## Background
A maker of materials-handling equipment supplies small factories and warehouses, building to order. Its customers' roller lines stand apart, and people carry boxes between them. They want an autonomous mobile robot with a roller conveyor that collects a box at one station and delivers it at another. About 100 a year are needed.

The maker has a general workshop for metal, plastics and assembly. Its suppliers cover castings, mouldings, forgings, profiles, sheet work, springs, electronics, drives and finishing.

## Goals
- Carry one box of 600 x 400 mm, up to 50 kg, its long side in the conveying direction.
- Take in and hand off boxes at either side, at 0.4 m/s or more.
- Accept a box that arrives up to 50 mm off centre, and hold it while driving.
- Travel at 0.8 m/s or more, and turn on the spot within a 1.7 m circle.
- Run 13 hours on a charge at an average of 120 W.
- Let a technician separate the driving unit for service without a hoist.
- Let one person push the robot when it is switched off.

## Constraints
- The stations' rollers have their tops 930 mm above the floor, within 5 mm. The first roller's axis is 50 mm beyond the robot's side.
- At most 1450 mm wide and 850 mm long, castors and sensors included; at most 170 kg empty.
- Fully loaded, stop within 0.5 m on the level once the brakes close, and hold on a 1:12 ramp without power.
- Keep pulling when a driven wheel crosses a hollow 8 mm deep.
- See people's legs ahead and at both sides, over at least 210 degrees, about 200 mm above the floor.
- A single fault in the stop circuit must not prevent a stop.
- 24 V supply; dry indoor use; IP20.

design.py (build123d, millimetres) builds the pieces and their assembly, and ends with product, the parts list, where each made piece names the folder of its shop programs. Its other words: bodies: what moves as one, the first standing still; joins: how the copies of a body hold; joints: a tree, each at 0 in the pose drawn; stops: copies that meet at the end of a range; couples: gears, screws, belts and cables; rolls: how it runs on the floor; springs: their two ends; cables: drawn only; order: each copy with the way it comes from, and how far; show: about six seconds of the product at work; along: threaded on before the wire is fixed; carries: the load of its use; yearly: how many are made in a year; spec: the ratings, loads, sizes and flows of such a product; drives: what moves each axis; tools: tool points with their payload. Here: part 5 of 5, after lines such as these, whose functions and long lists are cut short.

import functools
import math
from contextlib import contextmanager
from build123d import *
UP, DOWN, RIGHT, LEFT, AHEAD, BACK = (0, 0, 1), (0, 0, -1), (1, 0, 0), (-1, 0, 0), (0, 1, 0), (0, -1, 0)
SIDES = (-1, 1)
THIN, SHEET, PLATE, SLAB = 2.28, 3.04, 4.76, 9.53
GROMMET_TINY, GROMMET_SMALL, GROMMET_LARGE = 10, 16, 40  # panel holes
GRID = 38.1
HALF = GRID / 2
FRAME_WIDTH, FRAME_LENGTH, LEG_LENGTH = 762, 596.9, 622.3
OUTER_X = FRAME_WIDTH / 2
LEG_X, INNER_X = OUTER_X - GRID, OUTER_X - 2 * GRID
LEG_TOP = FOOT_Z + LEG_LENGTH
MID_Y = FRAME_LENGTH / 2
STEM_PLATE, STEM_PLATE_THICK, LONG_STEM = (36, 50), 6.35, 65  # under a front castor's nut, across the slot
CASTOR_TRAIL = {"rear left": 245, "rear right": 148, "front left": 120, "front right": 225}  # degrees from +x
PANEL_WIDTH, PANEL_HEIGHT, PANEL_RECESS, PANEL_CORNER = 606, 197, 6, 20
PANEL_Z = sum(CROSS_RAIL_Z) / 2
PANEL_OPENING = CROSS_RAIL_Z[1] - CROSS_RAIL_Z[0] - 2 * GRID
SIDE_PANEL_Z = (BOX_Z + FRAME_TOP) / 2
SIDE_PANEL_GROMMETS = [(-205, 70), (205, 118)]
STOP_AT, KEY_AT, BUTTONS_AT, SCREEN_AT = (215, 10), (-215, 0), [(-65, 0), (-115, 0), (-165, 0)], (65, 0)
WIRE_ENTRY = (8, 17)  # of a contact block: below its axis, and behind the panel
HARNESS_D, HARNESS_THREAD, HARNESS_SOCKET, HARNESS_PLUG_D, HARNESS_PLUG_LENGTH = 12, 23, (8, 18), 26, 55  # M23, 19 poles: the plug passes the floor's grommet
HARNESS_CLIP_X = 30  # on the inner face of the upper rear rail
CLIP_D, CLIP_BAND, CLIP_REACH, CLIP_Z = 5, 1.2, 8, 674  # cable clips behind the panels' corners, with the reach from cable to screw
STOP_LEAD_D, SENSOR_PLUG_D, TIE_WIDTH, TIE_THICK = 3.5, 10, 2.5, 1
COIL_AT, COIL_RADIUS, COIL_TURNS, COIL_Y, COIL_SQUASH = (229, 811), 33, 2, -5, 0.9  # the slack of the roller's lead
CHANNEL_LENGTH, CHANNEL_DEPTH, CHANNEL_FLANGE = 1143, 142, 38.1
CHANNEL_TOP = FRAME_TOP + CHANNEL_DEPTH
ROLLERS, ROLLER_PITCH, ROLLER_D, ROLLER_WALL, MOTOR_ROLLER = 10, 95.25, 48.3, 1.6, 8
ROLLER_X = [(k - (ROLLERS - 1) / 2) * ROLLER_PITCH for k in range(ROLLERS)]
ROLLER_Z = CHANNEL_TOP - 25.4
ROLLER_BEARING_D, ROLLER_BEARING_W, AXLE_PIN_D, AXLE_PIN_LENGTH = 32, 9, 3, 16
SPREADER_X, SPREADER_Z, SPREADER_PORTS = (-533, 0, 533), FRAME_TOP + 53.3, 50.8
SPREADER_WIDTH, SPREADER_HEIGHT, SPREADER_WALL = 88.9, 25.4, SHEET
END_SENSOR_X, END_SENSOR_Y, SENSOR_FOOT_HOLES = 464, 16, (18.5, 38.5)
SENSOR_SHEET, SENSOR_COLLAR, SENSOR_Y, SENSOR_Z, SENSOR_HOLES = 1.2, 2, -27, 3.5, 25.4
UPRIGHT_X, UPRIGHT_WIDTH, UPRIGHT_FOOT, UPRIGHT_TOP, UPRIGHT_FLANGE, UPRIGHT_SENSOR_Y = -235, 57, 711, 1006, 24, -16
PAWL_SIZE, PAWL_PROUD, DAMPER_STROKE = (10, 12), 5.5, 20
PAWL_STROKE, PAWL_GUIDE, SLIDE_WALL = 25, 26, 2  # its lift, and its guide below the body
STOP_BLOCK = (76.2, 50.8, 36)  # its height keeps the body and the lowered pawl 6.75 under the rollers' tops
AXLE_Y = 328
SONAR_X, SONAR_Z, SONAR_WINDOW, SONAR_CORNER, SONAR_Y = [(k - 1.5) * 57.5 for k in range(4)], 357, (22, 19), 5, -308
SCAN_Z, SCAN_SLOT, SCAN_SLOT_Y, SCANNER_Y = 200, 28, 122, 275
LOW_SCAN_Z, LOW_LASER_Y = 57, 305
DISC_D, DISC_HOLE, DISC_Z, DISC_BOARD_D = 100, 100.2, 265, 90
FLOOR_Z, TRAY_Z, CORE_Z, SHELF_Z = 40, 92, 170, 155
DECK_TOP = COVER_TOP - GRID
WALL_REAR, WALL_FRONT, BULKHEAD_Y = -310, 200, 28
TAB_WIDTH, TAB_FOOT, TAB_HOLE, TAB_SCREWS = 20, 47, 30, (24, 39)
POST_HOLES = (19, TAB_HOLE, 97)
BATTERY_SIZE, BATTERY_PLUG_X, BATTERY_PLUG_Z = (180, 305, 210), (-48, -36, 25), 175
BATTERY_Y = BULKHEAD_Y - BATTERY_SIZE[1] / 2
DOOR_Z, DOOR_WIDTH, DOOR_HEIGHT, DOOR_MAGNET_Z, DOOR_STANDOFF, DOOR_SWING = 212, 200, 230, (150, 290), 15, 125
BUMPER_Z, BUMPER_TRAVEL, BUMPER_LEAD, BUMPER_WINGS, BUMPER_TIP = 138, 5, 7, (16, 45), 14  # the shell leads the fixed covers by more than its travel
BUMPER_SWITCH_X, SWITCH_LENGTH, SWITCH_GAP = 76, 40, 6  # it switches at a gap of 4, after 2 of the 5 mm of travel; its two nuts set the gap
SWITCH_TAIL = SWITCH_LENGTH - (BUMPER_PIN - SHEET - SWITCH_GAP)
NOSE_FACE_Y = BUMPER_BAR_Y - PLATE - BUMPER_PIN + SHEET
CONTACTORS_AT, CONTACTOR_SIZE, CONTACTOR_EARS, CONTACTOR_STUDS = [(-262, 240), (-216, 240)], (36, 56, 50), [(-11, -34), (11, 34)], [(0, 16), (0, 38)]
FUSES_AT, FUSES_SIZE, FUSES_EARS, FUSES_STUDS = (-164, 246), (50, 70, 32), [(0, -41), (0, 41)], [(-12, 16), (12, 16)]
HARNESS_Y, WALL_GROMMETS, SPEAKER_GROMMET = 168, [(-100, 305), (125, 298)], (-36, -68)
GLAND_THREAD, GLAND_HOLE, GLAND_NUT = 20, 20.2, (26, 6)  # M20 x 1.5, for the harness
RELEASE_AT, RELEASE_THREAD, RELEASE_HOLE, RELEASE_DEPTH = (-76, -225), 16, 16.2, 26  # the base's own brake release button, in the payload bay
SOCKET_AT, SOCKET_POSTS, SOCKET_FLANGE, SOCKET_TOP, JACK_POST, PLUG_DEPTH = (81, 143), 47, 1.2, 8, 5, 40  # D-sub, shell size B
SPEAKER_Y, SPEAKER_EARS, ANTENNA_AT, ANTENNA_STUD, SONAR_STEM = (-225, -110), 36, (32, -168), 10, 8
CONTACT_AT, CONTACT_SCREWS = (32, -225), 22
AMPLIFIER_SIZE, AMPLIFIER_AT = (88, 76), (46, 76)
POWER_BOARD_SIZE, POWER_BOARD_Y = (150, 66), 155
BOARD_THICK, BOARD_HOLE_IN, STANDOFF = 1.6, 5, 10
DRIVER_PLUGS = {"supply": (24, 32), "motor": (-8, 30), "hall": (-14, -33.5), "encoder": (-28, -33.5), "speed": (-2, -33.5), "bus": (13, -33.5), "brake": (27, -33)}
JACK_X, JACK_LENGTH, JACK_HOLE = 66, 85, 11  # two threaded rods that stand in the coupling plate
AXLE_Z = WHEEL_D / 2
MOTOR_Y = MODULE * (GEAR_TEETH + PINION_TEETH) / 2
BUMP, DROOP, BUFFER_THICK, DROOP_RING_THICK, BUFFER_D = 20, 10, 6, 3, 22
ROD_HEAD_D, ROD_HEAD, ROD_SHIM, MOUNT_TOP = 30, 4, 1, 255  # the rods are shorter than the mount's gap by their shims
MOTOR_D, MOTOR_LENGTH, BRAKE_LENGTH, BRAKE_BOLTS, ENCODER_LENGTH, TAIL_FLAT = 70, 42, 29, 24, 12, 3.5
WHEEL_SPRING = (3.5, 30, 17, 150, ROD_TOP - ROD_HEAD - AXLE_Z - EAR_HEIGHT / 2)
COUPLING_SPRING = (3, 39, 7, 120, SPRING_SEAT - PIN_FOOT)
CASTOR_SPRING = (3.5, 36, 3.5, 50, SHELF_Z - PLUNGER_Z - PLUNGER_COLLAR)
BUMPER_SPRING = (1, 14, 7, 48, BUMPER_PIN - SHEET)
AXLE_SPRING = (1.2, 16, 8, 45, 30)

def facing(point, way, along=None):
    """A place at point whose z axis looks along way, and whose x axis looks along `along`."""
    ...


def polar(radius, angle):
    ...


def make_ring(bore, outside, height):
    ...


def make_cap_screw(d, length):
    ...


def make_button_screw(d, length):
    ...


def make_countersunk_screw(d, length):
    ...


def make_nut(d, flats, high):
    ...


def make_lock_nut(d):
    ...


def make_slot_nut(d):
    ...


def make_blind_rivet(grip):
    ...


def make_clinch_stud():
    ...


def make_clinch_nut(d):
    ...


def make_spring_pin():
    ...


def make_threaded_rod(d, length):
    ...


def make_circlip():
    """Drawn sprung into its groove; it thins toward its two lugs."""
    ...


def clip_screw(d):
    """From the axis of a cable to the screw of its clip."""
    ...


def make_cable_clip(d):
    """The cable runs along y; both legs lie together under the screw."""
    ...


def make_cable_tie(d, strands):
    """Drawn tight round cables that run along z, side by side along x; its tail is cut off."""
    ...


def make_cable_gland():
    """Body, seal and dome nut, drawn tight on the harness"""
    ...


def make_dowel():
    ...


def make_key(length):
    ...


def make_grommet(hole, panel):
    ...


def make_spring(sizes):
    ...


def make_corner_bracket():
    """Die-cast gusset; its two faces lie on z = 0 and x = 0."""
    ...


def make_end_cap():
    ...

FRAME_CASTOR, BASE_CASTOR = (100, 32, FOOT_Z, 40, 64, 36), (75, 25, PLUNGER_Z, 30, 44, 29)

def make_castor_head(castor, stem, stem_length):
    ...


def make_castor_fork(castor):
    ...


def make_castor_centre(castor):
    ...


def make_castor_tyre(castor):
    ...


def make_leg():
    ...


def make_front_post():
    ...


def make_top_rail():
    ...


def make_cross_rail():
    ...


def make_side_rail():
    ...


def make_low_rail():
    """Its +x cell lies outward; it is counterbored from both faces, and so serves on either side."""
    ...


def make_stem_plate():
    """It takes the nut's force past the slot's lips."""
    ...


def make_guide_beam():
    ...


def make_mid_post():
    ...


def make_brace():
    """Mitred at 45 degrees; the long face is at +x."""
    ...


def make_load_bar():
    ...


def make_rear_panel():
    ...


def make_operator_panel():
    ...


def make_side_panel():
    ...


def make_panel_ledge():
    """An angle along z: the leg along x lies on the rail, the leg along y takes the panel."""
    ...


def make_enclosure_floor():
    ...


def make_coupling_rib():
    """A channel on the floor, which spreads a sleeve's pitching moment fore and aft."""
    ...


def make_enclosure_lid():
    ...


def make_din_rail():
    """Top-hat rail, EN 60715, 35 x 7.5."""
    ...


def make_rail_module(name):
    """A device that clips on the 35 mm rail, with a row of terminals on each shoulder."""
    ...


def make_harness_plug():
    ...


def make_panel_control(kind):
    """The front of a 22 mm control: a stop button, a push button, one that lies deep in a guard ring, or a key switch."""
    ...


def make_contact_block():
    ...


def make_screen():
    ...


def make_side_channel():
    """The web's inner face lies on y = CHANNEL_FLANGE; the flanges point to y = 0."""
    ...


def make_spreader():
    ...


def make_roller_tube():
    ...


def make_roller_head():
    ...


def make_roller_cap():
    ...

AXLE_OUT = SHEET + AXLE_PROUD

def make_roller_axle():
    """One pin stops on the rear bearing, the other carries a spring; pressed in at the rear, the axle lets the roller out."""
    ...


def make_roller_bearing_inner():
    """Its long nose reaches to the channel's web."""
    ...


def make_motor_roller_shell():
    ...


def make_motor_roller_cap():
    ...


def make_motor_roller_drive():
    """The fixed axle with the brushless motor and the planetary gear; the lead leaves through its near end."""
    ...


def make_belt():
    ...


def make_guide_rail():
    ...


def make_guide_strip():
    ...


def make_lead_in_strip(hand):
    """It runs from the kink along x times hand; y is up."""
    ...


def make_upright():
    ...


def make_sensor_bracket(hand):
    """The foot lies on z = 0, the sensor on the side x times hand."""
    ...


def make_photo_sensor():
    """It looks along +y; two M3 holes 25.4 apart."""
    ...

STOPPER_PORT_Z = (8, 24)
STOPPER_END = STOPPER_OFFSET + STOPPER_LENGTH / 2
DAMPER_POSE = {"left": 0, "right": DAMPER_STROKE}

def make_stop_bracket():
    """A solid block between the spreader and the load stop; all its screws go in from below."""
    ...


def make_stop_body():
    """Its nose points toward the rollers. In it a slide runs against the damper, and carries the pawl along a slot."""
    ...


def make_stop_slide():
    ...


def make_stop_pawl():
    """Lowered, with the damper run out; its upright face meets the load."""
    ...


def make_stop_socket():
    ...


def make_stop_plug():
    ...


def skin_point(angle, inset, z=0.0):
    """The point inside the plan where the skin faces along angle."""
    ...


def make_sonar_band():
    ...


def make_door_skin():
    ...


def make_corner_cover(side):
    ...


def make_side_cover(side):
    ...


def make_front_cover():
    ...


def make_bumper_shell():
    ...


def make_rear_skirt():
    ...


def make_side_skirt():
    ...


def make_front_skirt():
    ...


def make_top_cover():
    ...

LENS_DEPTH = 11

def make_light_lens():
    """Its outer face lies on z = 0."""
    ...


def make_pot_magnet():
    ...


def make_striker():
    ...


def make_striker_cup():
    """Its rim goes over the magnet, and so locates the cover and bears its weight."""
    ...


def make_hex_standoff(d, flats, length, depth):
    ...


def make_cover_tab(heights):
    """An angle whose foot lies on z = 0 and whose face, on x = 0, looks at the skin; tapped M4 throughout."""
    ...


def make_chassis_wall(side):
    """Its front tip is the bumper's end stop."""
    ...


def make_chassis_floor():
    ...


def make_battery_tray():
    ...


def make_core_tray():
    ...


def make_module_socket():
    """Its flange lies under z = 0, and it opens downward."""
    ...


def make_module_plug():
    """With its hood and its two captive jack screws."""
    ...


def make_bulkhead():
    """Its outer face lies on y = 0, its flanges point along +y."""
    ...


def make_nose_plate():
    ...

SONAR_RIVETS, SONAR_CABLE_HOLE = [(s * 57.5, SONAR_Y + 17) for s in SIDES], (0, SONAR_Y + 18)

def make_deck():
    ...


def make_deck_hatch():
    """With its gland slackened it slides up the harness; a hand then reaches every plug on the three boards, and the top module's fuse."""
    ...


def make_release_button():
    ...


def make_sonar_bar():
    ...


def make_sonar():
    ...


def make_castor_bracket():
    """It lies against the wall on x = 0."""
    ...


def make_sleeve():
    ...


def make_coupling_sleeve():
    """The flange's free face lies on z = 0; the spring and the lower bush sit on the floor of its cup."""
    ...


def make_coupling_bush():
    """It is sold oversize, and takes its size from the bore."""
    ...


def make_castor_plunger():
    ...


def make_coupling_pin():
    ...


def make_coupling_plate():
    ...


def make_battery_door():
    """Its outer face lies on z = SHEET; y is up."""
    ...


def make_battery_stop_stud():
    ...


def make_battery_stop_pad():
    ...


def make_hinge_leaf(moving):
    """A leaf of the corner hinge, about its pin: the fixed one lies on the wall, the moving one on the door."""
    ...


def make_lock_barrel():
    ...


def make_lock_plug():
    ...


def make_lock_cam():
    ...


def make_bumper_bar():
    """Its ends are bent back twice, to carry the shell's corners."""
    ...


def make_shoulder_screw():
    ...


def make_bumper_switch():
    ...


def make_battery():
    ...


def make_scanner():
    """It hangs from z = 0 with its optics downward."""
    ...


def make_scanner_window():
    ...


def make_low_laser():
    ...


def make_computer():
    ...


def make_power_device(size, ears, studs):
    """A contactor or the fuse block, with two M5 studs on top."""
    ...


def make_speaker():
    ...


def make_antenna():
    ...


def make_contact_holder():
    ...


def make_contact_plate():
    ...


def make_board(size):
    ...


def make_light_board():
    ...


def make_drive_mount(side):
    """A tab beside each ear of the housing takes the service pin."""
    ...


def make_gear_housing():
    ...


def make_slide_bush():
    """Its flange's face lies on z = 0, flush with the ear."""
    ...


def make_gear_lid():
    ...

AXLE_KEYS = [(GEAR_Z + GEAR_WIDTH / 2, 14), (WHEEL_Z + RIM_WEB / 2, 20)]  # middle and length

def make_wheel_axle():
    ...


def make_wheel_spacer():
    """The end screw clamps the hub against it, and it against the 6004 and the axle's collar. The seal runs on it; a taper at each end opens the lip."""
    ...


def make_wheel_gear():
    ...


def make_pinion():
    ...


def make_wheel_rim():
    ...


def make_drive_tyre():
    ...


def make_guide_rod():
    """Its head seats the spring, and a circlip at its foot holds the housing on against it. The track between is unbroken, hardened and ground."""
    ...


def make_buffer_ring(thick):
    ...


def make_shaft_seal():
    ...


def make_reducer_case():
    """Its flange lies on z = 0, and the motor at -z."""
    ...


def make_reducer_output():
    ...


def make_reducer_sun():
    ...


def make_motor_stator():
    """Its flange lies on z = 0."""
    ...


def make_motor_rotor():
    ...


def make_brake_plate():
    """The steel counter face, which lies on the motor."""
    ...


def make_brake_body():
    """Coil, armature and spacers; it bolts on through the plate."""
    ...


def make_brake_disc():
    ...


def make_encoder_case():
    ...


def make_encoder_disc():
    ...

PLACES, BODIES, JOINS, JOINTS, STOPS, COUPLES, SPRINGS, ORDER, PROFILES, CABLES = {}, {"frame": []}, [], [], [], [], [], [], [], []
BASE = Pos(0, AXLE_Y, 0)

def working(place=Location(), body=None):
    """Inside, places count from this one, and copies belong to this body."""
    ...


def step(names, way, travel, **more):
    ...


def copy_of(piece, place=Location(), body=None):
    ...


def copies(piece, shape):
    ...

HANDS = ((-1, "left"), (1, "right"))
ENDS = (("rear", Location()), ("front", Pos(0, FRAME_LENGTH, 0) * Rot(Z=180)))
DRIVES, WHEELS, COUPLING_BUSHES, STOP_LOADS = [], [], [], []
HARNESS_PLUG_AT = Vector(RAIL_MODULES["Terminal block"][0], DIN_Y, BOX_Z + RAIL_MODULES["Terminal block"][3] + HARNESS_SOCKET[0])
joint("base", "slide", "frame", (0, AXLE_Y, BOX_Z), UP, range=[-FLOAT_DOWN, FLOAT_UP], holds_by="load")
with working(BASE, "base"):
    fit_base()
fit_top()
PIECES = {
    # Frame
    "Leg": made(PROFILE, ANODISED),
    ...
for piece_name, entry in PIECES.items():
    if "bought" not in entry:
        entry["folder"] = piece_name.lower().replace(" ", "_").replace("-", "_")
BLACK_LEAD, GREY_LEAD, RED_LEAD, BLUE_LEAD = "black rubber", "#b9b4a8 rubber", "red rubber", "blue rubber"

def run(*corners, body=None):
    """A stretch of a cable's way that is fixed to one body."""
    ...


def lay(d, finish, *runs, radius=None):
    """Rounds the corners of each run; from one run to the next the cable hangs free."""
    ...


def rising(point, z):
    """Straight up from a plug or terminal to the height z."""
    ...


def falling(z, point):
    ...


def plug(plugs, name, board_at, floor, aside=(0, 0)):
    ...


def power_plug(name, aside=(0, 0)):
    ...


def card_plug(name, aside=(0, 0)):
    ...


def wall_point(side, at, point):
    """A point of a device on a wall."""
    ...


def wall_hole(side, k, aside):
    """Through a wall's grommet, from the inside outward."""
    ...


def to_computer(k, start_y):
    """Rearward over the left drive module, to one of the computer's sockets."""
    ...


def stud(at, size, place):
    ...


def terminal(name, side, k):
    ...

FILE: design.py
SCANNER_REAR, XT30_POLES = SCANNER_Y - 52.5, ((2.5, RED_LEAD), (-2.5, BLACK_LEAD))
BATTERY_SOCKET_Y, BATTERY_SOCKET_Z = BATTERY_Y - BATTERY_SIZE[1] / 2 - 8, TRAY_Z + SHEET + BATTERY_PLUG_Z + 8


def lay_drive_leads(s, name):
    # One side: motor, Hall sensors, brake and encoder, each with a loop to the module's plug for suspension and service; bus, speed signal and light disc
    driver = lambda which: plug(DRIVER_PLUGS, which, (s * AMPLIFIER_AT[0], AMPLIFIER_AT[1]), CORE_Z + SHEET)
    outward = Vector(0, *tuple(polar(1, -30))[:2])
    leads = ((7, 72, MOTOR_D / 2, 13, 245, "motor"), (4, 52, MOTOR_D / 2, 2, 232, "hall"), (3.5, 29, 28, -6, 226, "brake"), (4, 8, 18, -14, 212, "encoder"))
    for k, (d, x, r, along, z, which) in enumerate(leads):
        start, (px, py) = Vector(s * x, MOTOR_Y, AXLE_Z) + outward * r, (s * SOCKET_AT[0], SOCKET_AT[1] + along)
        lx, ly, low, high = s * (32 - 6 * k), 186 - 7 * k, 52 + 3 * k, 100 + 4 * k
        loop = [(lx + s * (0.3 * (x - abs(lx))), ly - 28, low + 2), (lx, ly, low), (lx, ly, high), (px, py, high), (px, py, CORE_Z - PLUG_DEPTH)]
        lay(d, BLACK_LEAD, run(start, start + outward * 4, body=f"{name} suspension"), run(*loop))
        lay(d, BLACK_LEAD, run(*rising((px, py, CORE_Z + SOCKET_TOP), z), *[(px, 112 if which == "motor" else AMPLIFIER_AT[1], z)] * (which != "motor" or s > 0), *falling(z, driver(which))))
    lay(5, BLUE_LEAD, run(*rising(power_plug(f"{name} bus"), 262 + 3 * s), *falling(262 + 3 * s, driver("bus"))))
    lay(3, BLUE_LEAD, run(*rising(driver("speed"), 250), (s * 14, 150, 250), (s * 14, SCANNER_REAR, 250)))
    back = skin_point(0, LENS_DEPTH, DISC_Z).X
    outer, inner = wall_hole(s, 1, (8, 9))[::-1]
    lay(3.5, GREY_LEAD, run((s * back, 0, DISC_Z), (s * 210, 0, DISC_Z), (s * 205, *outer[1:]), (s * 70, *inner[1:]), (s * 55, 165, 290), *falling(280, power_plug(f"{name} light"))))

def lay_power_leads():
    # Battery, contactors and fuses, and on through the right wall's front grommet
    (k1_in, k1_out), (k2_out, k2_in) = [[stud(at, CONTACTOR_SIZE, place) for place in CONTACTOR_STUDS] for at in CONTACTORS_AT]
    plus, minus = [stud(FUSES_AT, FUSES_SIZE, place) for place in FUSES_STUDS]
    for x, along, lane, end, finish in zip(BATTERY_PLUG_X, (5, -5), (146, 136), (k1_in, minus), (RED_LEAD, BLACK_LEAD)):
        (_, y, z), _ = wall_hole(1, 0, (along, 8))
        way_back = [(lane, y, z), (lane, end.Y + 40, 323)] if end is k1_in else [(lane, y, z)]
        lay(7, finish, run(*rising((x, BATTERY_SOCKET_Y, BATTERY_SOCKET_Z), 320), (x, -225, 320), (40, y, z), *way_back, *falling(321, end)), radius=22)
    for one, other in ((k1_out, k2_in), (k2_out, plus)):
        lay(7, RED_LEAD, run(*rising(one, 310), *falling(310, other)), radius=22)
    for start, lane, aside, end, finish in ((k1_in, 168, (2, 11.5), 3.6, RED_LEAD), (minus, 160, (-4, 11), -3.6, BLACK_LEAD)):
        (_, y, z), _ = wall_hole(1, 1, aside)
        lay(5.5, finish, run(*rising(start, z + 6), (lane, start.Y + 12, z + 6), (lane, y, z), (20, y, z), *falling(z - 12, power_plug("battery", (0, end)))), radius=18)
    # A feed from its fuse and a return to the minus bus for the right wheel's driver, the left one's, and the roller's
    ends = [plug(DRIVER_PLUGS, "supply", (s * AMPLIFIER_AT[0], AMPLIFIER_AT[1]), CORE_Z + SHEET) for s in SIDES[::-1]] + [power_plug("drive rail")]
    for k, end in enumerate(ends):
        for row, (pole, finish) in enumerate(XT30_POLES):
            start, lane, pin = wall_point(1, FUSES_AT, (16 - 16 * k, 23 + 8 * row, FUSES_SIZE[2])), 156 + 7 * k, end + Vector(pole, 0)
            (_, y, z), _ = wall_hole(1, 1, (6.5 * k - 10, 7 * row - 4.5))
            lay(5.5, finish, run(start, (lane, start.Y, start.Z), (lane, 40, start.Z), (lane, y, z), (pin.X, y, z), (pin.X, pin.Y, 240), pin), radius=18)
    for k, at in enumerate(CONTACTORS_AT):
        start, (_, y, z), lane = wall_point(1, at, (0, 0, CONTACTOR_SIZE[2])), wall_hole(1, 1, (9, 2 - 5.5 * k))[0], 184 - 6 * k
        lay(4, GREY_LEAD, run(start, (lane - 8, start.Y, start.Z), (lane, -170, 284), (lane, y, z), (72, y, z), *falling(z - 8, power_plug(f"K{k + 1}"))), radius=14)


def lay_base_leads():
    # Over the battery: its data lead, antennas, speakers and sonar
    def leaving(k, aside):
        inner, outer = wall_hole(-1, 0, aside)
        return [(-70, *inner[1:]), (-135, *outer[1:]), *to_computer(k, -135)]

    lay(4, GREY_LEAD, run(*rising((BATTERY_PLUG_X[2], BATTERY_SOCKET_Y, BATTERY_SOCKET_Z), 312), (BATTERY_PLUG_X[2], -130, 312), *leaving(4, (-9, 5))))
    for k, s in enumerate(SIDES):
        x, y = s * ANTENNA_AT[0], ANTENNA_AT[1]
        lay(2.5, BLACK_LEAD, run((x, y, DECK_TOP - ANTENNA_STUD), (x, y, 316), (x, -120, 316), *leaving(5 + k, (-5 + 4 * k, 11))))
    for k, y in enumerate(SPEAKER_Y):
        x, hole_y = SPEAKER_GROMMET[0] + 4 * k - 2, SPEAKER_GROMMET[1]
        over = [(-20, y + 20, DECK_TOP + 10), *[(-48, y + 48, DECK_TOP + 10), (-48, -100, DECK_TOP + 14)] * (k == 0), (x, hole_y, DECK_TOP + 14)]
        lay(3, BLACK_LEAD, run(*over, (x, hole_y, 312), *leaving((7, 3)[k], (4 + 4 * k, 9 - 3 * k))))
    hole_x, hole_y = SONAR_CABLE_HOLE
    for k, x in enumerate(SONAR_X):
        at, lane, z = Vector(hole_x + math.copysign(1.3, x), hole_y + (1.3 if k in (0, 3) else -1.3)), 3 * k - 14, 329 - 3 * (k in (0, 3))
        lay(2.2, BLACK_LEAD, run((x, SONAR_Y + SONAR_STEM, SONAR_Z), (x, at.Y, SONAR_Z), (at.X, at.Y, SONAR_Z), (at.X, at.Y, z), (lane, -110, z), (lane, 90, z), *falling(320, power_plug(f"sonar {k + 1}"))))
    (x, y), z = RELEASE_AT, DECK_TOP - RELEASE_DEPTH + 7
    lay(4, GREY_LEAD, run((x, y + RELEASE_THREAD / 2 - 1, z), (x, y + 40, z), (-58, -130, z + 5), (-58, 120, z + 5), *falling(300, power_plug("release"))))
    (_, y, z), _ = wall_hole(-1, 1, (-5, -4))
    lay(5, BLACK_LEAD, run(*rising(power_plug("computer"), 276), (-50, y, z), (-164, y, z), *to_computer(0, 40)))
    # Scanners, bumper switches and charging contacts, through the front bulkhead or round the left wall
    gap, slot_z = WALL_FRONT + 12, 240
    lay(4, BLACK_LEAD, run((31, SCANNER_REAR, slot_z + 8), (31, 175, slot_z + 8), *falling(slot_z + 8, power_plug("scanner"))))
    lay(5, BLUE_LEAD, run((-51, 262, 300), (-170, 262, 300), *to_computer(1, 180)))
    nose = LOW_LASER_Y - 45
    from_laser = lambda x: [(x, LOW_LASER_Y - 25, 74), (x, nose, 74), (x, nose, 122)]
    lay(4.5, BLACK_LEAD, run(*from_laser(2.6), (24, gap, 122), (24, gap, slot_z), (24, 180, slot_z), *falling(slot_z, power_plug("low laser"))))
    lay(4.5, BLUE_LEAD, run(*from_laser(-2.6), (-26, gap, 122), (-26, gap, 276), (-176, gap, 276), *to_computer(2, 150)))
    for s in SIDES:
        x = s * BUMPER_SWITCH_X
        lay(3, BLACK_LEAD, run((x, NOSE_FACE_Y - SWITCH_TAIL, BUMPER_Z), (x, 255, BUMPER_Z), (s * 34, gap, BUMPER_Z), (s * 34, gap, slot_z - 10), *falling(slot_z - 10, power_plug("bumper", (2 * s, 0)))))
        x, y = s * CONTACT_AT[0], CONTACT_AT[1]
        lay(6, RED_LEAD if s > 0 else BLACK_LEAD, run((x, y, FLOOR_Z), (x, y, 66), (s * 4, -120, 48), (s * 4, 170, 48), (s * 4, 170, 115), (s * 4 - 16, gap, 115), (s * 4 - 16, gap, slot_z + 5 - 4 * s), *falling(slot_z + 5 - 4 * s, power_plug("charger", (0, 3.6 * s)))))


def lay_enclosure_wires():
    # Between the devices on the rail, to the roller's card and to the operator panel
    for d, finish, z, one, other in (
            (3.5, RED_LEAD, 505, ("Terminal block", -1, 0), ("Fuse block", -1, 0)), (3.5, RED_LEAD, 565, ("Fuse block", 1, 2), ("Safety relay", 1, 5)),
            (3.5, RED_LEAD, 575, ("Fuse block", 1, 3), ("Conveyor controller", 1, 12)), (3.5, BLUE_LEAD, 560, ("Conveyor controller", -1, 12), ("Terminal block", -1, 4)),
            (3.5, RED_LEAD, 570, ("Fuse block", 1, 1), ("Safety relay", 1, 4)),  # for the load stops' output
            (3.5, BLACK_LEAD, 535, ("Safety relay", -1, 5), ("Terminal block", -1, 1)), (3.5, BLACK_LEAD, 552, ("Conveyor controller", -1, 11), ("Terminal block", -1, 3)),
            (5, BLUE_LEAD, 545, ("Safety relay", -1, 4), ("Terminal block", -1, 2))):  # the last: both channels, both release lines, scanner, bumper and feedback
        lay(d, finish, run(*rising(terminal(*one), z), *falling(z, terminal(*other))))
    to_card = [(4, finish, card_plug("supply", (pole, 0))) for pole, finish in XT30_POLES] + [(5, BLUE_LEAD, card_plug("bus"))]
    for k, (d, finish, end) in enumerate(to_card):
        lay(d, finish, run(*rising(terminal("Terminal block", 1, 13 - k), 500), (236 - 8 * k, 300, 500), *falling(500, end)))
    lay(3, BLACK_LEAD, run(*rising(card_plug("motor") + Vector(-5, 0), 490), *falling(490, card_plug("hall"))))  # the Hall wires branch off at the motor's plug
    panel = FRAME_LENGTH - PANEL_RECESS - THIN
    controls = [(STOP_AT, terminal("Safety relay", 1, 0), 40), (KEY_AT, terminal("Conveyor controller", 1, 11), 50)] + [(at, terminal("Terminal block", 1, k), 62) for k, at in enumerate(BUTTONS_AT)]
    controls.append((BUTTONS_AT[0], terminal("Safety relay", 1, 3), 52))  # the On button's second contact is the reset
    controls.append((KEY_AT, terminal("Fuse block", 1, 0), 56))  # the key's second contact feeds the release button
    entry = lambda at: (-at[0], panel - WIRE_ENTRY[1], PANEL_Z + at[1] - WIRE_ENTRY[0])
    for at, end, drop in controls:
        lay(3.5, GREY_LEAD, run(*rising(entry(at), PANEL_Z - drop), (-at[0], panel - 60, PANEL_Z - drop), (end.X / 2, AXLE_Y, PANEL_Z - drop), *falling(PANEL_Z - drop, end)))
    lay(3.5, RED_LEAD, run(*rising(entry(KEY_AT), PANEL_Z - 44), *falling(PANEL_Z - 44, entry(BUTTONS_AT[2]))))
    lay(3.5, GREY_LEAD, run((-SCREEN_AT[0], panel - 22, PANEL_Z), (-SCREEN_AT[0], panel - 90, PANEL_Z), *falling(PANEL_Z, terminal("Conveyor controller", 1, 7))))


CORNER_X, CORNER_Z = INNER_X - 6.2, PANEL_Z + PANEL_OPENING / 2 - 6.2  # the cut corners of the end panels
SENSOR_GLAND = Vector(SENSOR_SHEET + 5.4, SENSOR_Y - 5, SENSOR_Z - 21.5)
CONTROLLER_INPUTS = iter([terminal("Conveyor controller", -1, k) for k in range(11)])


def through_clip(side):
    """From a rear corner, down through the clip on the leg."""
    x, y = side * (INNER_X - CLIP_BAND - CLIP_D / 2), HALF + clip_screw(CLIP_D)
    return [(x, y, z) for z in (CORNER_Z, CLIP_Z + 6, CLIP_Z - 6, CLIP_Z - 34)]


def tie(piece, point, way, across):
    step([copy_of(piece, facing(point, way, across))], None, 0, in_place="tied")


def coil_point(k):
    """So many eighths of a turn into the coil of the roller's lead; its turns lie side by side."""
    p = polar(COIL_RADIUS, 225 + 45 * k)
    return Vector(COIL_AT[0] + p.X, COIL_Y - CLIP_D * k / 8, COIL_AT[1] + p.Y * COIL_SQUASH)


def lay_roller_lead():
    """It hangs in a tied coil, and goes in at the rear panel's corner."""
    x, web = ROLLER_X[MOTOR_ROLLER - 1], CHANNEL_FLANGE - AXLE_OUT
    coil = [coil_point(k) for k in range(8 * COIL_TURNS + 1)]
    outside = [(x, 8, ROLLER_Z), (212, 0, 884), (193, -3, 848), (196, -3, 815), *coil, (238, -17, 776), (266, -17, 747), (283, -24, 722), (CORNER_X, -22, CORNER_Z)]
    lay(CLIP_D, BLACK_LEAD, run((x, web + 18, ROLLER_Z), *outside, *through_clip(1), (255, 330, 560), *falling(545, card_plug("motor"))), radius=60)
    for k in (3.5, 6.5):
        middle = (coil_point(k - 0.5) + coil_point(k + 0.5)) / 2 + Vector(0, -CLIP_D / 2)
        way = coil_point(k + 0.5) - coil_point(k - 0.5)
        tie("Coil tie", middle, (way.X, 0, way.Z), BACK)


def lay_upright_lead(end):
    """The sensor's grey tail, an M8 plug and socket, and a black lead to the panel's corner."""
    at = lambda x, y, z: Vector(x, y if end == "rear" else FRAME_LENGTH - y, z)
    x, y = UPRIGHT_X - UPRIGHT_WIDTH / 2 - SENSOR_GLAND.X, UPRIGHT_SENSOR_Y + SENSOR_GLAND.Y
    coupling, bow = [at(-271, -20, 865), at(-280, -8, 782)], [at(-261, -10, 752), at(-261, -10, 720)]
    lay(3, GREY_LEAD, run(at(x, y, UPRIGHT_TOP + SENSOR_GLAND.Z), at(x, y, 960), at(-274, -25, 920), coupling[0]), radius=200)
    way, outward = coupling[1] - coupling[0], at(0, -1, 0) - at(0, 0, 0)
    ties = [coupling[0] + way * share for share in (0.4, 0.65)]
    lay(SENSOR_PLUG_D, BLACK_LEAD, run(coupling[0], *ties, coupling[1]))
    lay(CLIP_D, BLACK_LEAD, run(coupling[1], at(-281, -8, 772), *bow, at(-CORNER_X, -20, CORNER_Z), *[at(*p) for p in through_clip(-1)], *falling(620, next(CONTROLLER_INPUTS))), radius=24)
    for point in ties:
        tie("Plug tie", point, way, outward.cross(way))
    tie("Lead tie", bow[0] + Vector(0, 0, -14), UP, outward.cross(Vector(UP)))


def through_side(side, upper, aside, end, reach=28):
    """In through a side panel's grommet, and on to a terminal."""
    along, up = SIDE_PANEL_GROMMETS[upper]
    y, z = MID_Y + side * along + aside[0], SIDE_PANEL_Z + up + aside[1]
    return [*[(side * (OUTER_X + dx), y, z) for dx in (reach, 5, -86)], *falling(660 + 25 * upper + 7 * aside[0] + 3 * aside[1], end)]


def lay_barrier_leads(s):
    """The two heads of an end barrier come in at a side panel."""
    for upper, (along, up) in enumerate(SIDE_PANEL_GROMMETS):
        y, z = MID_Y + s * along, SIDE_PANEL_Z + up
        way = math.copysign(1, y - MID_Y)
        x, out = s * (END_SENSOR_X + SENSOR_GLAND.X), MID_Y + way * (MID_Y - END_SENSOR_Y - SENSOR_GLAND.Y)
        head = [(x, out, CHANNEL_TOP + THIN + SENSOR_GLAND.Z), (x, out, 890)]
        if upper:
            lay(3, GREY_LEAD, run(*head, (s * 466, out - way * 6, 865), (s * 434, out - way * 6, 790), (s * 430, out - way * 8, 778), *through_side(s, 1, (way * 3, 0), next(CONTROLLER_INPUTS))), radius=80)
        else:
            coupling = [(s * 425, y + way * 67, z), (s * 400, y + way * 50, z)]
            lay(3, GREY_LEAD, run(*head, (s * 456, out - way * 6, 810), (s * 442, out - way * 10, 750), (s * 438, y + way * 76, z), coupling[0]), radius=80)
            lay(8, BLACK_LEAD, run(*coupling))
            lay(3, BLACK_LEAD, run(coupling[1], (s * 394, y + way * 42, z), *through_side(s, 0, (way * 2, 0), next(CONTROLLER_INPUTS), 20)))


def lay_stop_leads(s):
    """Both leads of a load stop curl down, are tied together and pass under the spreader. The left one's supply crosses over along the front channel's web."""
    under, lane, web = SPREADER_Z - SPREADER_HEIGHT / 2 - 4, MID_Y + 90, FRAME_LENGTH - CHANNEL_FLANGE - 2.5
    curls, tie_x = [], s * 594
    for k, z in enumerate(STOPPER_PORT_Z):
        x, y, z = s * (SPREADER_X[-1] + STOPPER_END + 24), MID_Y - s * 8, SPREADER_Z + SPREADER_HEIGHT / 2 + STOP_BLOCK[2] + z
        own = lane + STOP_LEAD_D * k
        curls.append([(x, y + 5, z), (x, MID_Y + 35 + 8 * k, z), (x + s * (5 * k - 2), own, under + 8 * k), (s * 612, own, under), (tie_x, own, under), (s * 480, own, under)])
    tie("Stop lead tie", (tie_x, lane + STOP_LEAD_D / 2, under), RIGHT, AHEAD)
    signal, supply = curls
    relay = terminal("Safety relay", -1, (1 - s) // 2)
    if s > 0:
        lay(STOP_LEAD_D, GREY_LEAD, run(*signal, (450, lane, under), (425, 138, 712), *through_side(1, 0, (2, 0), next(CONTROLLER_INPUTS))), radius=40)
        lay(STOP_LEAD_D, GREY_LEAD, run(*supply, (445, lane + STOP_LEAD_D, under), (430, 460, 760), *through_side(1, 1, (-2, -2.5), relay)), radius=40)
    else:
        across = [(-455, lane + STOP_LEAD_D, under), *[(x, web, ROLLER_Z - 22) for x in (-468, -420, 420, 468)], (462, 530, 790)]
        lay(STOP_LEAD_D, GREY_LEAD, run(*signal, (-450, lane, under), (-425, 130, 790), *through_side(-1, 1, (1.5, 2), next(CONTROLLER_INPUTS), 22)), radius=40)
        lay(STOP_LEAD_D, GREY_LEAD, run(*supply), radius=40)
        lay(4, BLACK_LEAD, run(supply[-1], *across, *through_side(1, 1, (-1.5, 2.5), relay, 40)))


with working(BASE, "base"):
    for s, name in HANDS:
        lay_drive_leads(s, name)
    lay_power_leads()
    lay_base_leads()
    # The 19-core harness is gripped by the hatch's gland, slides in the floor's grommet, and has its free loop inside the enclosure, up to a clip on the frame
    plug_top = HARNESS_PLUG_AT + Vector(0, -AXLE_Y, HARNESS_PLUG_LENGTH)
    clip = Vector(HARNESS_CLIP_X, GRID + CLIP_BAND + HARNESS_D / 2 - AXLE_Y, LEG_TOP - HALF + clip_screw(HARNESS_D))
    lay(HARNESS_D, BLACK_LEAD, run(*rising(power_plug("harness"), 235), (0, HARNESS_Y, 300), (0, HARNESS_Y, 620), (-15, HARNESS_Y - 70, 690)),
        run(clip + Vector(-70, 130, -10), clip + Vector(-70, 0, 0), (plug_top.X, clip.Y, clip.Z), *falling(clip.Z, plug_top), body="frame"))
lay_enclosure_wires()
lay_roller_lead()
for end, _ in ENDS:
    lay_upright_lead(end)
for s in SIDES:
    lay_barrier_leads(s)
    lay_stop_leads(s)


def driving(distance):
    """The base has driven so far ahead; the frame's castors trail behind their stems and roll along."""
    swivels = {f"{name} frame castor swivel": 270 - angle for name, angle in CASTOR_TRAIL.items()}
    wheels = {f"{name} frame castor wheel": round(-math.degrees(2 * distance / FRAME_CASTOR[0])) for name in CASTOR_TRAIL}
    return {"roll": distance, **swivels, **wheels}


def load_stops(lift):
    """Both pawls so far above their lowest place, with their dampers run out."""
    return {**{f"{name} load stop": lift - PAWL_PROUD for _, name in HANDS}, **{f"{name} load stop damper": -pushed for name, pushed in DAMPER_POSE.items() if pushed}}


if __name__ == "__main__":
    assembly = Compound(children=[
        *copies("Leg", make_leg()),  # Leg
        *copies("Front post", make_front_post()),  # Front post
        *copies("Top rail", make_top_rail()),  # Top rail
        *copies("Cross rail", make_cross_rail()),  # Cross rail
        *copies("Side rail", make_side_rail()),  # Side rail
        *copies("Low rail", make_low_rail()),  # Low rail
        *copies("Guide beam", make_guide_beam()),  # Guide beam
        *copies("Mid post", make_mid_post()),  # Mid post
        *copies("Brace", make_brace()),  # Brace
        *copies("Stem plate", make_stem_plate()),  # Stem plate
        *copies("Corner bracket", make_corner_bracket()),  # Corner bracket
        *copies("End cap", make_end_cap()),  # End cap
        *copies("Grey end cap", make_end_cap()),  # Grey end cap
        *copies("Frame castor head", make_castor_head(FRAME_CASTOR, 12, 25)),  # Frame castor head
        *copies("Frame castor long-stem head", make_castor_head(FRAME_CASTOR, 12, LONG_STEM)),  # Frame castor long-stem head
        *copies("Frame castor fork", make_castor_fork(FRAME_CASTOR)),  # Frame castor fork
        *copies("Frame castor centre", make_castor_centre(FRAME_CASTOR)),  # Frame castor centre
        *copies("Frame castor tyre", make_castor_tyre(FRAME_CASTOR)),  # Frame castor tyre
        *copies("Rear panel", make_rear_panel()),  # Rear panel
        *copies("Operator panel", make_operator_panel()),  # Operator panel
        *copies("Side panel", make_side_panel()),  # Side panel
        *copies("Panel ledge", make_panel_ledge()),  # Panel ledge
        *copies("Enclosure floor", make_enclosure_floor()),  # Enclosure floor
        *copies("Enclosure lid", make_enclosure_lid()),  # Enclosure lid
        *copies("DIN rail", make_din_rail()),  # DIN rail
        *copies("Conveyor controller", make_rail_module("Conveyor controller")),  # Conveyor controller
        *copies("Safety relay", make_rail_module("Safety relay")),  # Safety relay
        *copies("Fuse block", make_rail_module("Fuse block")),  # Fuse block
        *copies("Terminal block", make_rail_module("Terminal block")),  # Terminal block
        *copies("Harness plug", make_harness_plug()),  # Harness plug
        *copies("Cable clip", make_cable_clip(CLIP_D)),  # Cable clip
        *copies("Harness clip", make_cable_clip(HARNESS_D)),  # Harness clip
        *copies("Coil tie", make_cable_tie(CLIP_D, COIL_TURNS)),  # Coil tie
        *copies("Plug tie", make_cable_tie(SENSOR_PLUG_D, 1)),  # Plug tie
        *copies("Lead tie", make_cable_tie(CLIP_D, 1)),  # Lead tie
        *copies("Stop lead tie", make_cable_tie(STOP_LEAD_D, 2)),  # Stop lead tie
        *copies("Stop button", make_panel_control("stop")),  # Stop button
        *copies("Key switch", make_panel_control("key")),  # Key switch
        *copies("On button", make_panel_control("push")),  # On button
        *copies("Off button", make_panel_control("push")),  # Off button
        *copies("Brake release button", make_panel_control("guarded")),  # Brake release button
        *copies("Contact block", make_contact_block()),  # Contact block
        *copies("Operator screen", make_screen()),  # Operator screen
        *copies("Side channel", make_side_channel()),  # Side channel
        *copies("Spreader", make_spreader()),  # Spreader
        *copies("Roller tube", make_roller_tube()),  # Roller tube
        *copies("Roller head", make_roller_head()),  # Roller head
        *copies("Roller cap", make_roller_cap()),  # Roller cap
        *copies("Roller axle", make_roller_axle()),  # Roller axle
        *copies("Axle spring", make_spring(AXLE_SPRING)),  # Axle spring
        *copies("Spring pin", make_spring_pin()),  # Spring pin
        *copies("Roller bearing inner ring", make_roller_bearing_inner()),  # Roller bearing inner ring
        *copies("Roller bearing outer ring", make_ring(19.2, ROLLER_BEARING_D, ROLLER_BEARING_W)),  # Roller bearing outer ring
        *copies("Motor roller drive", make_motor_roller_drive()),  # Motor roller drive
        *copies("Motor roller shell", make_motor_roller_shell()),  # Motor roller shell
        *copies("Motor roller cap", make_motor_roller_cap()),  # Motor roller cap
        *copies("Round belt", make_belt()),  # Round belt
        *copies("Guide rail", make_guide_rail()),  # Guide rail
        *copies("Guide strip", make_guide_strip()),  # Guide strip
        *copies("Lead-in strip left", make_lead_in_strip(1)),  # Lead-in strip left
        *copies("Lead-in strip right", make_lead_in_strip(-1)),  # Lead-in strip right
        *copies("Sensor upright", make_upright()),  # Sensor upright
        *copies("Sensor bracket left", make_sensor_bracket(-1)),  # Sensor bracket left
        *copies("Sensor bracket right", make_sensor_bracket(1)),  # Sensor bracket right
        *copies("Photoelectric sensor", make_photo_sensor()),  # Photoelectric sensor
        *copies("Stop bracket", make_stop_bracket()),  # Stop bracket
        *copies("Load stop body", make_stop_body()),  # Load stop body
        *copies("Load stop slide", make_stop_slide()),  # Load stop slide
        *copies("Load stop pawl", make_stop_pawl()),  # Load stop pawl
        *copies("Load stop socket", make_stop_socket()),  # Load stop socket
        *copies("Load stop plug", make_stop_plug()),  # Load stop plug
        *copies("Sonar band", make_sonar_band()),  # Sonar band
        *copies("Door skin", make_door_skin()),  # Door skin
        *copies("Corner cover left", make_corner_cover(-1)),  # Corner cover left
        *copies("Corner cover right", make_corner_cover(1)),  # Corner cover right
        *copies("Side cover left", make_side_cover(-1)),  # Side cover left
        *copies("Side cover right", make_side_cover(1)),  # Side cover right
        *copies("Front cover", make_front_cover()),  # Front cover
        *copies("Bumper shell", make_bumper_shell()),  # Bumper shell
        *copies("Rear skirt", make_rear_skirt()),  # Rear skirt
        *copies("Side skirt", make_side_skirt()),  # Side skirt
        *copies("Front skirt", make_front_skirt()),  # Front skirt
        *copies("Top cover", make_top_cover()),  # Top cover
        *copies("Light disc lens", make_light_lens()),  # Light disc lens
        *copies("Light disc board", make_light_board()),  # Light disc board
        *copies("Cover bracket", make_cover_tab([TAB_HOLE])),  # Cover bracket
        *copies("Cover post", make_cover_tab(POST_HOLES)),  # Cover post
        *copies("Pot magnet", make_pot_magnet()),  # Pot magnet
        *copies("Striker", make_striker()),  # Striker
        *copies("Striker cup", make_striker_cup()),  # Striker cup
        *copies("Chassis floor", make_chassis_floor()),  # Chassis floor
        *copies("Chassis wall left", make_chassis_wall(-1)),  # Chassis wall left
        *copies("Chassis wall right", make_chassis_wall(1)),  # Chassis wall right
        *copies("Battery tray", make_battery_tray()),  # Battery tray
        *copies("Core tray", make_core_tray()),  # Core tray
        *copies("Bulkhead", make_bulkhead()),  # Bulkhead
        *copies("Nose plate", make_nose_plate()),  # Nose plate
        *copies("Deck", make_deck()),  # Deck
        *copies("Deck hatch", make_deck_hatch()),  # Deck hatch
        *copies("Sonar bar", make_sonar_bar()),  # Sonar bar
        *copies("Load bar", make_load_bar()),  # Load bar
        *copies("Battery door", make_battery_door()),  # Battery door
        *copies("Door hinge fixed leaf", make_hinge_leaf(False)),  # Door hinge fixed leaf
        *copies("Door hinge moving leaf", make_hinge_leaf(True)),  # Door hinge moving leaf
        *copies("Door lock barrel", make_lock_barrel()),  # Door lock barrel
        *copies("Door lock plug", make_lock_plug()),  # Door lock plug
        *copies("Door lock cam", make_lock_cam()),  # Door lock cam
        *copies("Door lock nut", make_nut(19, 22, 3)),  # Door lock nut
        *copies("Door standoff", make_hex_standoff(4, 7, DOOR_STANDOFF, 8)),  # Door standoff
        *copies("Battery stop stud", make_battery_stop_stud()),  # Battery stop stud
        *copies("Battery stop pad", make_battery_stop_pad()),  # Battery stop pad
        *copies("Bumper bar", make_bumper_bar()),  # Bumper bar
        *copies("Bumper spring", make_spring(BUMPER_SPRING)),  # Bumper spring
        *copies("Shoulder screw", make_shoulder_screw()),  # Shoulder screw
        *copies("Bumper switch", make_bumper_switch()),  # Bumper switch
        *copies("Castor bracket", make_castor_bracket()),  # Castor bracket
        *copies("Guide sleeve", make_sleeve()),  # Guide sleeve
        *copies("Castor plunger", make_castor_plunger()),  # Castor plunger
        *copies("Castor spring", make_spring(CASTOR_SPRING)),  # Castor spring
        *copies("Base castor head", make_castor_head(BASE_CASTOR, 10, 25)),  # Base castor head
        *copies("Base castor fork", make_castor_fork(BASE_CASTOR)),  # Base castor fork
        *copies("Base castor centre", make_castor_centre(BASE_CASTOR)),  # Base castor centre
        *copies("Base castor tyre", make_castor_tyre(BASE_CASTOR)),  # Base castor tyre
        *copies("Coupling plate", make_coupling_plate()),  # Coupling plate
        *copies("Coupling pin", make_coupling_pin()),  # Coupling pin
        *copies("Coupling sleeve", make_coupling_sleeve()),  # Coupling sleeve
        *copies("Coupling rib", make_coupling_rib()),  # Coupling rib
        *copies("Jack rod, thread lock", make_threaded_rod(8, JACK_LENGTH)),  # Jack rod, thread lock
        *copies("Coupling spring", make_spring(COUPLING_SPRING)),  # Coupling spring
        *copies("Coupling bush", make_coupling_bush()),  # Coupling bush
        *copies("Battery", make_battery()),  # Battery
        *copies("Safety scanner", make_scanner()),  # Safety scanner
        *copies("Safety scanner window", make_scanner_window()),  # Safety scanner window
        *copies("Low laser scanner", make_low_laser()),  # Low laser scanner
        *copies("Navigation computer", make_computer()),  # Navigation computer
        *copies("Stop contactor", make_power_device(CONTACTOR_SIZE, CONTACTOR_EARS, CONTACTOR_STUDS)),  # Stop contactor
        *copies("Drive fuse block", make_power_device(FUSES_SIZE, FUSES_EARS, FUSES_STUDS)),  # Drive fuse block
        *copies("Base release button", make_release_button()),  # Base release button
        *copies("Base release nut", make_nut(RELEASE_THREAD, 18, 3)),  # Base release nut
        *copies("Harness gland", make_cable_gland()),  # Harness gland
        *copies("Harness gland nut", make_nut(GLAND_THREAD, *GLAND_NUT)),  # Harness gland nut
        *copies("Sonar transducer", make_sonar()),  # Sonar transducer
        *copies("Speaker", make_speaker()),  # Speaker
        *copies("Antenna", make_antenna()),  # Antenna
        *copies("Charging contact holder", make_contact_holder()),  # Charging contact holder
        *copies("Charging contact plate", make_contact_plate()),  # Charging contact plate
        *copies("Motor driver board", make_board(AMPLIFIER_SIZE)),  # Motor driver board
        *copies("Power board", make_board(POWER_BOARD_SIZE)),  # Power board

        *copies("Board standoff", make_hex_standoff(3, 5.5, STANDOFF, 6)),  # Board standoff
        *copies("Module socket", make_module_socket()),  # Module socket
        *copies("Module plug", make_module_plug()),  # Module plug
        *copies("Jack post", make_hex_standoff(3, 5.5, JACK_POST, 3.5)),  # Jack post
        *copies("Drive mount left", make_drive_mount(-1)),  # Drive mount left
        *copies("Drive mount right", make_drive_mount(1)),  # Drive mount right
        *copies("Gear housing", make_gear_housing()),  # Gear housing
        *copies("Gear lid", make_gear_lid()),  # Gear lid
        *copies("Wheel axle", make_wheel_axle()),  # Wheel axle
        *copies("Wheel spacer", make_wheel_spacer()),  # Wheel spacer
        *copies("Wheel gear", make_wheel_gear()),  # Wheel gear
        *copies("Pinion", make_pinion()),  # Pinion
        *copies("Wheel rim", make_wheel_rim()),  # Wheel rim
        *copies("Drive tyre", make_drive_tyre()),  # Drive tyre
        *copies("Guide rod", make_guide_rod()),  # Guide rod
        *copies("Wheel spring", make_spring(WHEEL_SPRING)),  # Wheel spring
        *copies("Buffer ring", make_buffer_ring(BUFFER_THICK)),  # Buffer ring
        *copies("Droop ring", make_buffer_ring(DROOP_RING_THICK)),  # Droop ring
        *copies("Rod circlip", make_circlip()),  # Rod circlip
        *copies("Rod shim", make_ring(8.1, 14, ROD_SHIM)),  # Rod shim
        *copies("Slide bush", make_slide_bush()),  # Slide bush
        *copies("Bearing 6004 inner ring", make_ring(20, 27, 12)),  # Bearing 6004 inner ring
        *copies("Bearing 6004 outer ring", make_ring(27.2, 42, 12)),  # Bearing 6004 outer ring
        *copies("Bearing 6002 inner ring", make_ring(15, 20.4, 9)),  # Bearing 6002 inner ring
        *copies("Bearing 6002 outer ring", make_ring(20.6, 32, 9)),  # Bearing 6002 outer ring
        *copies("Shaft seal", make_shaft_seal()),  # Shaft seal
        *copies("Gear key", make_key(AXLE_KEYS[0][1])),  # Gear key
        *copies("Wheel key", make_key(AXLE_KEYS[1][1])),  # Wheel key
        *copies("Dowel pin", make_dowel()),  # Dowel pin
        *copies("Reducer case", make_reducer_case()),  # Reducer case
        *copies("Reducer output", make_reducer_output()),  # Reducer output
        *copies("Reducer sun", make_reducer_sun()),  # Reducer sun
        *copies("Wheel motor stator", make_motor_stator()),  # Wheel motor stator
        *copies("Wheel motor rotor", make_motor_rotor()),  # Wheel motor rotor
        *copies("Brake body", make_brake_body()),  # Brake body
        *copies("Brake friction plate", make_brake_plate()),  # Brake friction plate
        *copies("Brake disc", make_brake_disc()),  # Brake disc
        *copies("Encoder case", make_encoder_case()),  # Encoder case
        *copies("Encoder disc", make_encoder_disc()),  # Encoder disc
        *copies("Slot nut M8", make_slot_nut(8)),  # Slot nut M8
        *copies("Slot nut M5", make_slot_nut(5)),  # Slot nut M5
        *copies("Slot nut M4", make_slot_nut(4)),  # Slot nut M4
        *copies("Cap screw M8x80", make_cap_screw(8, 80)),  # Cap screw M8x80
        *copies("Cap screw M8x45", make_cap_screw(8, 45)),  # Cap screw M8x45
        *copies("Cap screw M8x35", make_cap_screw(8, 35)),  # Cap screw M8x35
        *copies("Cap screw M8x20, thread lock", make_cap_screw(8, 20)),  # Cap screw M8x20, thread lock
        *copies("Foot screw M8x12, thread lock", make_cap_screw(8, 12)),  # Foot screw M8x12, thread lock
        *copies("Guide screw M6x16", make_cap_screw(6, 16)),  # Guide screw M6x16
        *copies("Cap screw M6x40, thread lock", make_cap_screw(6, 40)),  # Cap screw M6x40, thread lock
        *copies("Cap screw M6x25, thread lock", make_cap_screw(6, 25)),  # Cap screw M6x25, thread lock
        *copies("Cap screw M6x16, thread lock", make_cap_screw(6, 16)),  # Cap screw M6x16, thread lock
        *copies("Cap screw M5x25, thread lock", make_cap_screw(5, 25)),  # Cap screw M5x25, thread lock
        *copies("Cap screw M5x16, thread lock", make_cap_screw(5, 16)),  # Cap screw M5x16, thread lock
        *copies("Cap screw M5x12, thread lock", make_cap_screw(5, 12)),  # Cap screw M5x12, thread lock
        *copies("Cap screw M3x35, thread lock", make_cap_screw(3, 35)),  # Cap screw M3x35, thread lock
        *copies("Spreader screw M8x20, thread lock", make_button_screw(8, 20)),  # Spreader screw M8x20, thread lock
        *copies("Button screw M8x16, thread lock", make_button_screw(8, 16)),  # Button screw M8x16, thread lock
        *copies("Button screw M8x12, thread lock", make_button_screw(8, 12)),  # Button screw M8x12, thread lock
        *copies("Button screw M5x12", make_button_screw(5, 12)),  # Button screw M5x12
        *copies("Button screw M5x10, nylon patch", make_button_screw(5, 10)),  # Button screw M5x10, nylon patch
        *copies("Button screw M5x6, thread lock", make_button_screw(5, 6)),  # Button screw M5x6, thread lock
        *copies("Button screw M4x10, nylon patch", make_button_screw(4, 10)),  # Button screw M4x10, nylon patch
        *copies("Button screw M4x8, nylon patch", make_button_screw(4, 8)),  # Button screw M4x8, nylon patch
        *copies("Skirt screw M4x8, nylon patch", make_button_screw(4, 8)),  # Skirt screw M4x8, nylon patch
        *copies("Button screw M3x16", make_button_screw(3, 16)),  # Button screw M3x16
        *copies("Button screw M3x8, nylon patch", make_button_screw(3, 8)),  # Button screw M3x8, nylon patch
        *copies("Button screw M3x6", make_button_screw(3, 6)),  # Button screw M3x6
        *copies("Countersunk screw M8x25, thread lock", make_countersunk_screw(8, 25)),  # Countersunk screw M8x25, thread lock
        *copies("Countersunk screw M6x25", make_countersunk_screw(6, 25)),  # Countersunk screw M6x25
        *copies("Countersunk screw M4x8, nylon patch", make_countersunk_screw(4, 8)),  # Countersunk screw M4x8, nylon patch
        *copies("Lock nut M12", make_lock_nut(12)),  # Lock nut M12
        *copies("Lock nut M8", make_lock_nut(8)),  # Lock nut M8
        *copies("Lock nut M6", make_lock_nut(6)),  # Lock nut M6
        *copies("Nut M8", make_nut(8, 13, 6.8)),  # Nut M8
        *copies("Nut M6, thread lock", make_nut(6, 10, 5.2)),  # Nut M6, thread lock
        *copies("Thin nut M8x1", make_nut(8, 13, 4)),  # Thin nut M8x1
        *copies("Thin nut M8x0.75", make_nut(8, 13, 4)),  # Thin nut M8x0.75
        *copies("Thin nut M6", make_nut(6, 10, 3)),  # Thin nut M6
        *copies("Washer M8", make_ring(8.4, 16, 1.6)),  # Washer M8
        *copies("Washer M6", make_ring(6.4, 12, 1.6)),  # Washer M6
        *copies("Large washer M8", make_ring(8.4, 24, 2)),  # Large washer M8
        *copies("Large washer M6", make_ring(6.4, 18, 1.6)),  # Large washer M6
        *copies("Clinch stud", make_clinch_stud()),  # Clinch stud
        *copies("Clinch nut M6", make_clinch_nut(6)),  # Clinch nut M6
        *copies("Clinch nut M5", make_clinch_nut(5)),  # Clinch nut M5
        *copies("Clinch nut M4", make_clinch_nut(4)),  # Clinch nut M4
        *copies("Blind rivet 4.8x10", make_blind_rivet(SHEET + THIN)),  # Blind rivet 4.8x10
        *copies("Blind rivet 4.8x12", make_blind_rivet(2 * SHEET)),  # Blind rivet 4.8x12
        *copies("Blind rivet 4.8x16", make_blind_rivet(2 * SHEET + PLATE)),  # Blind rivet 4.8x16
        *copies("Grommet 10x5", make_grommet(GROMMET_TINY, SHEET + THIN)),  # Grommet 10x5
        *copies("Grommet 16x2", make_grommet(GROMMET_SMALL, THIN)),  # Grommet 16x2
        *copies("Grommet 16x3", make_grommet(GROMMET_SMALL, SHEET)),  # Grommet 16x3
        *copies("Grommet 40x3", make_grommet(GROMMET_LARGE, SHEET)),  # Grommet 40x3
        *copies("Grommet 40x5", make_grommet(GROMMET_LARGE, PLATE)),  # Grommet 40x5
    ])

product = {
    "name": "Autonomous mobile robot with roller conveyor",
    "yearly": 100,
    "pieces": PIECES,
    "bodies": BODIES,
    "joins": JOINS,
    "joints": JOINTS,
    "stops": STOPS,
    "couples": COUPLES,
    "springs": SPRINGS,
    "drives": DRIVES,
    "rolls": {"along": [0, 1, 0], "wheels": WHEELS},
    "tools": [{"on": "Roller axle-5", "at": [0, MID_Y, ROLLER_Z + ROLLER_D / 2], "payload_kg": 50}],  # the middle of the roller deck
    "carries": [{"on": [f"Roller tube-{k}" for k in range(3, 8)], "newtons": 490}],
    "cables": CABLES,
    "order": ORDER,
    "show": [
        {"move": load_stops(PAWL_STROKE), "seconds": 0.5},
        {"move": driving(120), "seconds": 0.6},
        {"move": driving(600), "seconds": 1.3},
        {"move": load_stops(0), "seconds": 0.5},
        {"move": {f"roller {MOTOR_ROLLER}": 1440}, "seconds": 1.8, "steady": True},
        {"move": load_stops(PAWL_STROKE), "seconds": 0.5},
        {"move": driving(900), "seconds": 1},
    ],
    "spec": {"grams": 134000, "volts": 24, "watts": 120, "run_hours": 13, "ip": 20, "loads": STOP_LOADS},
}
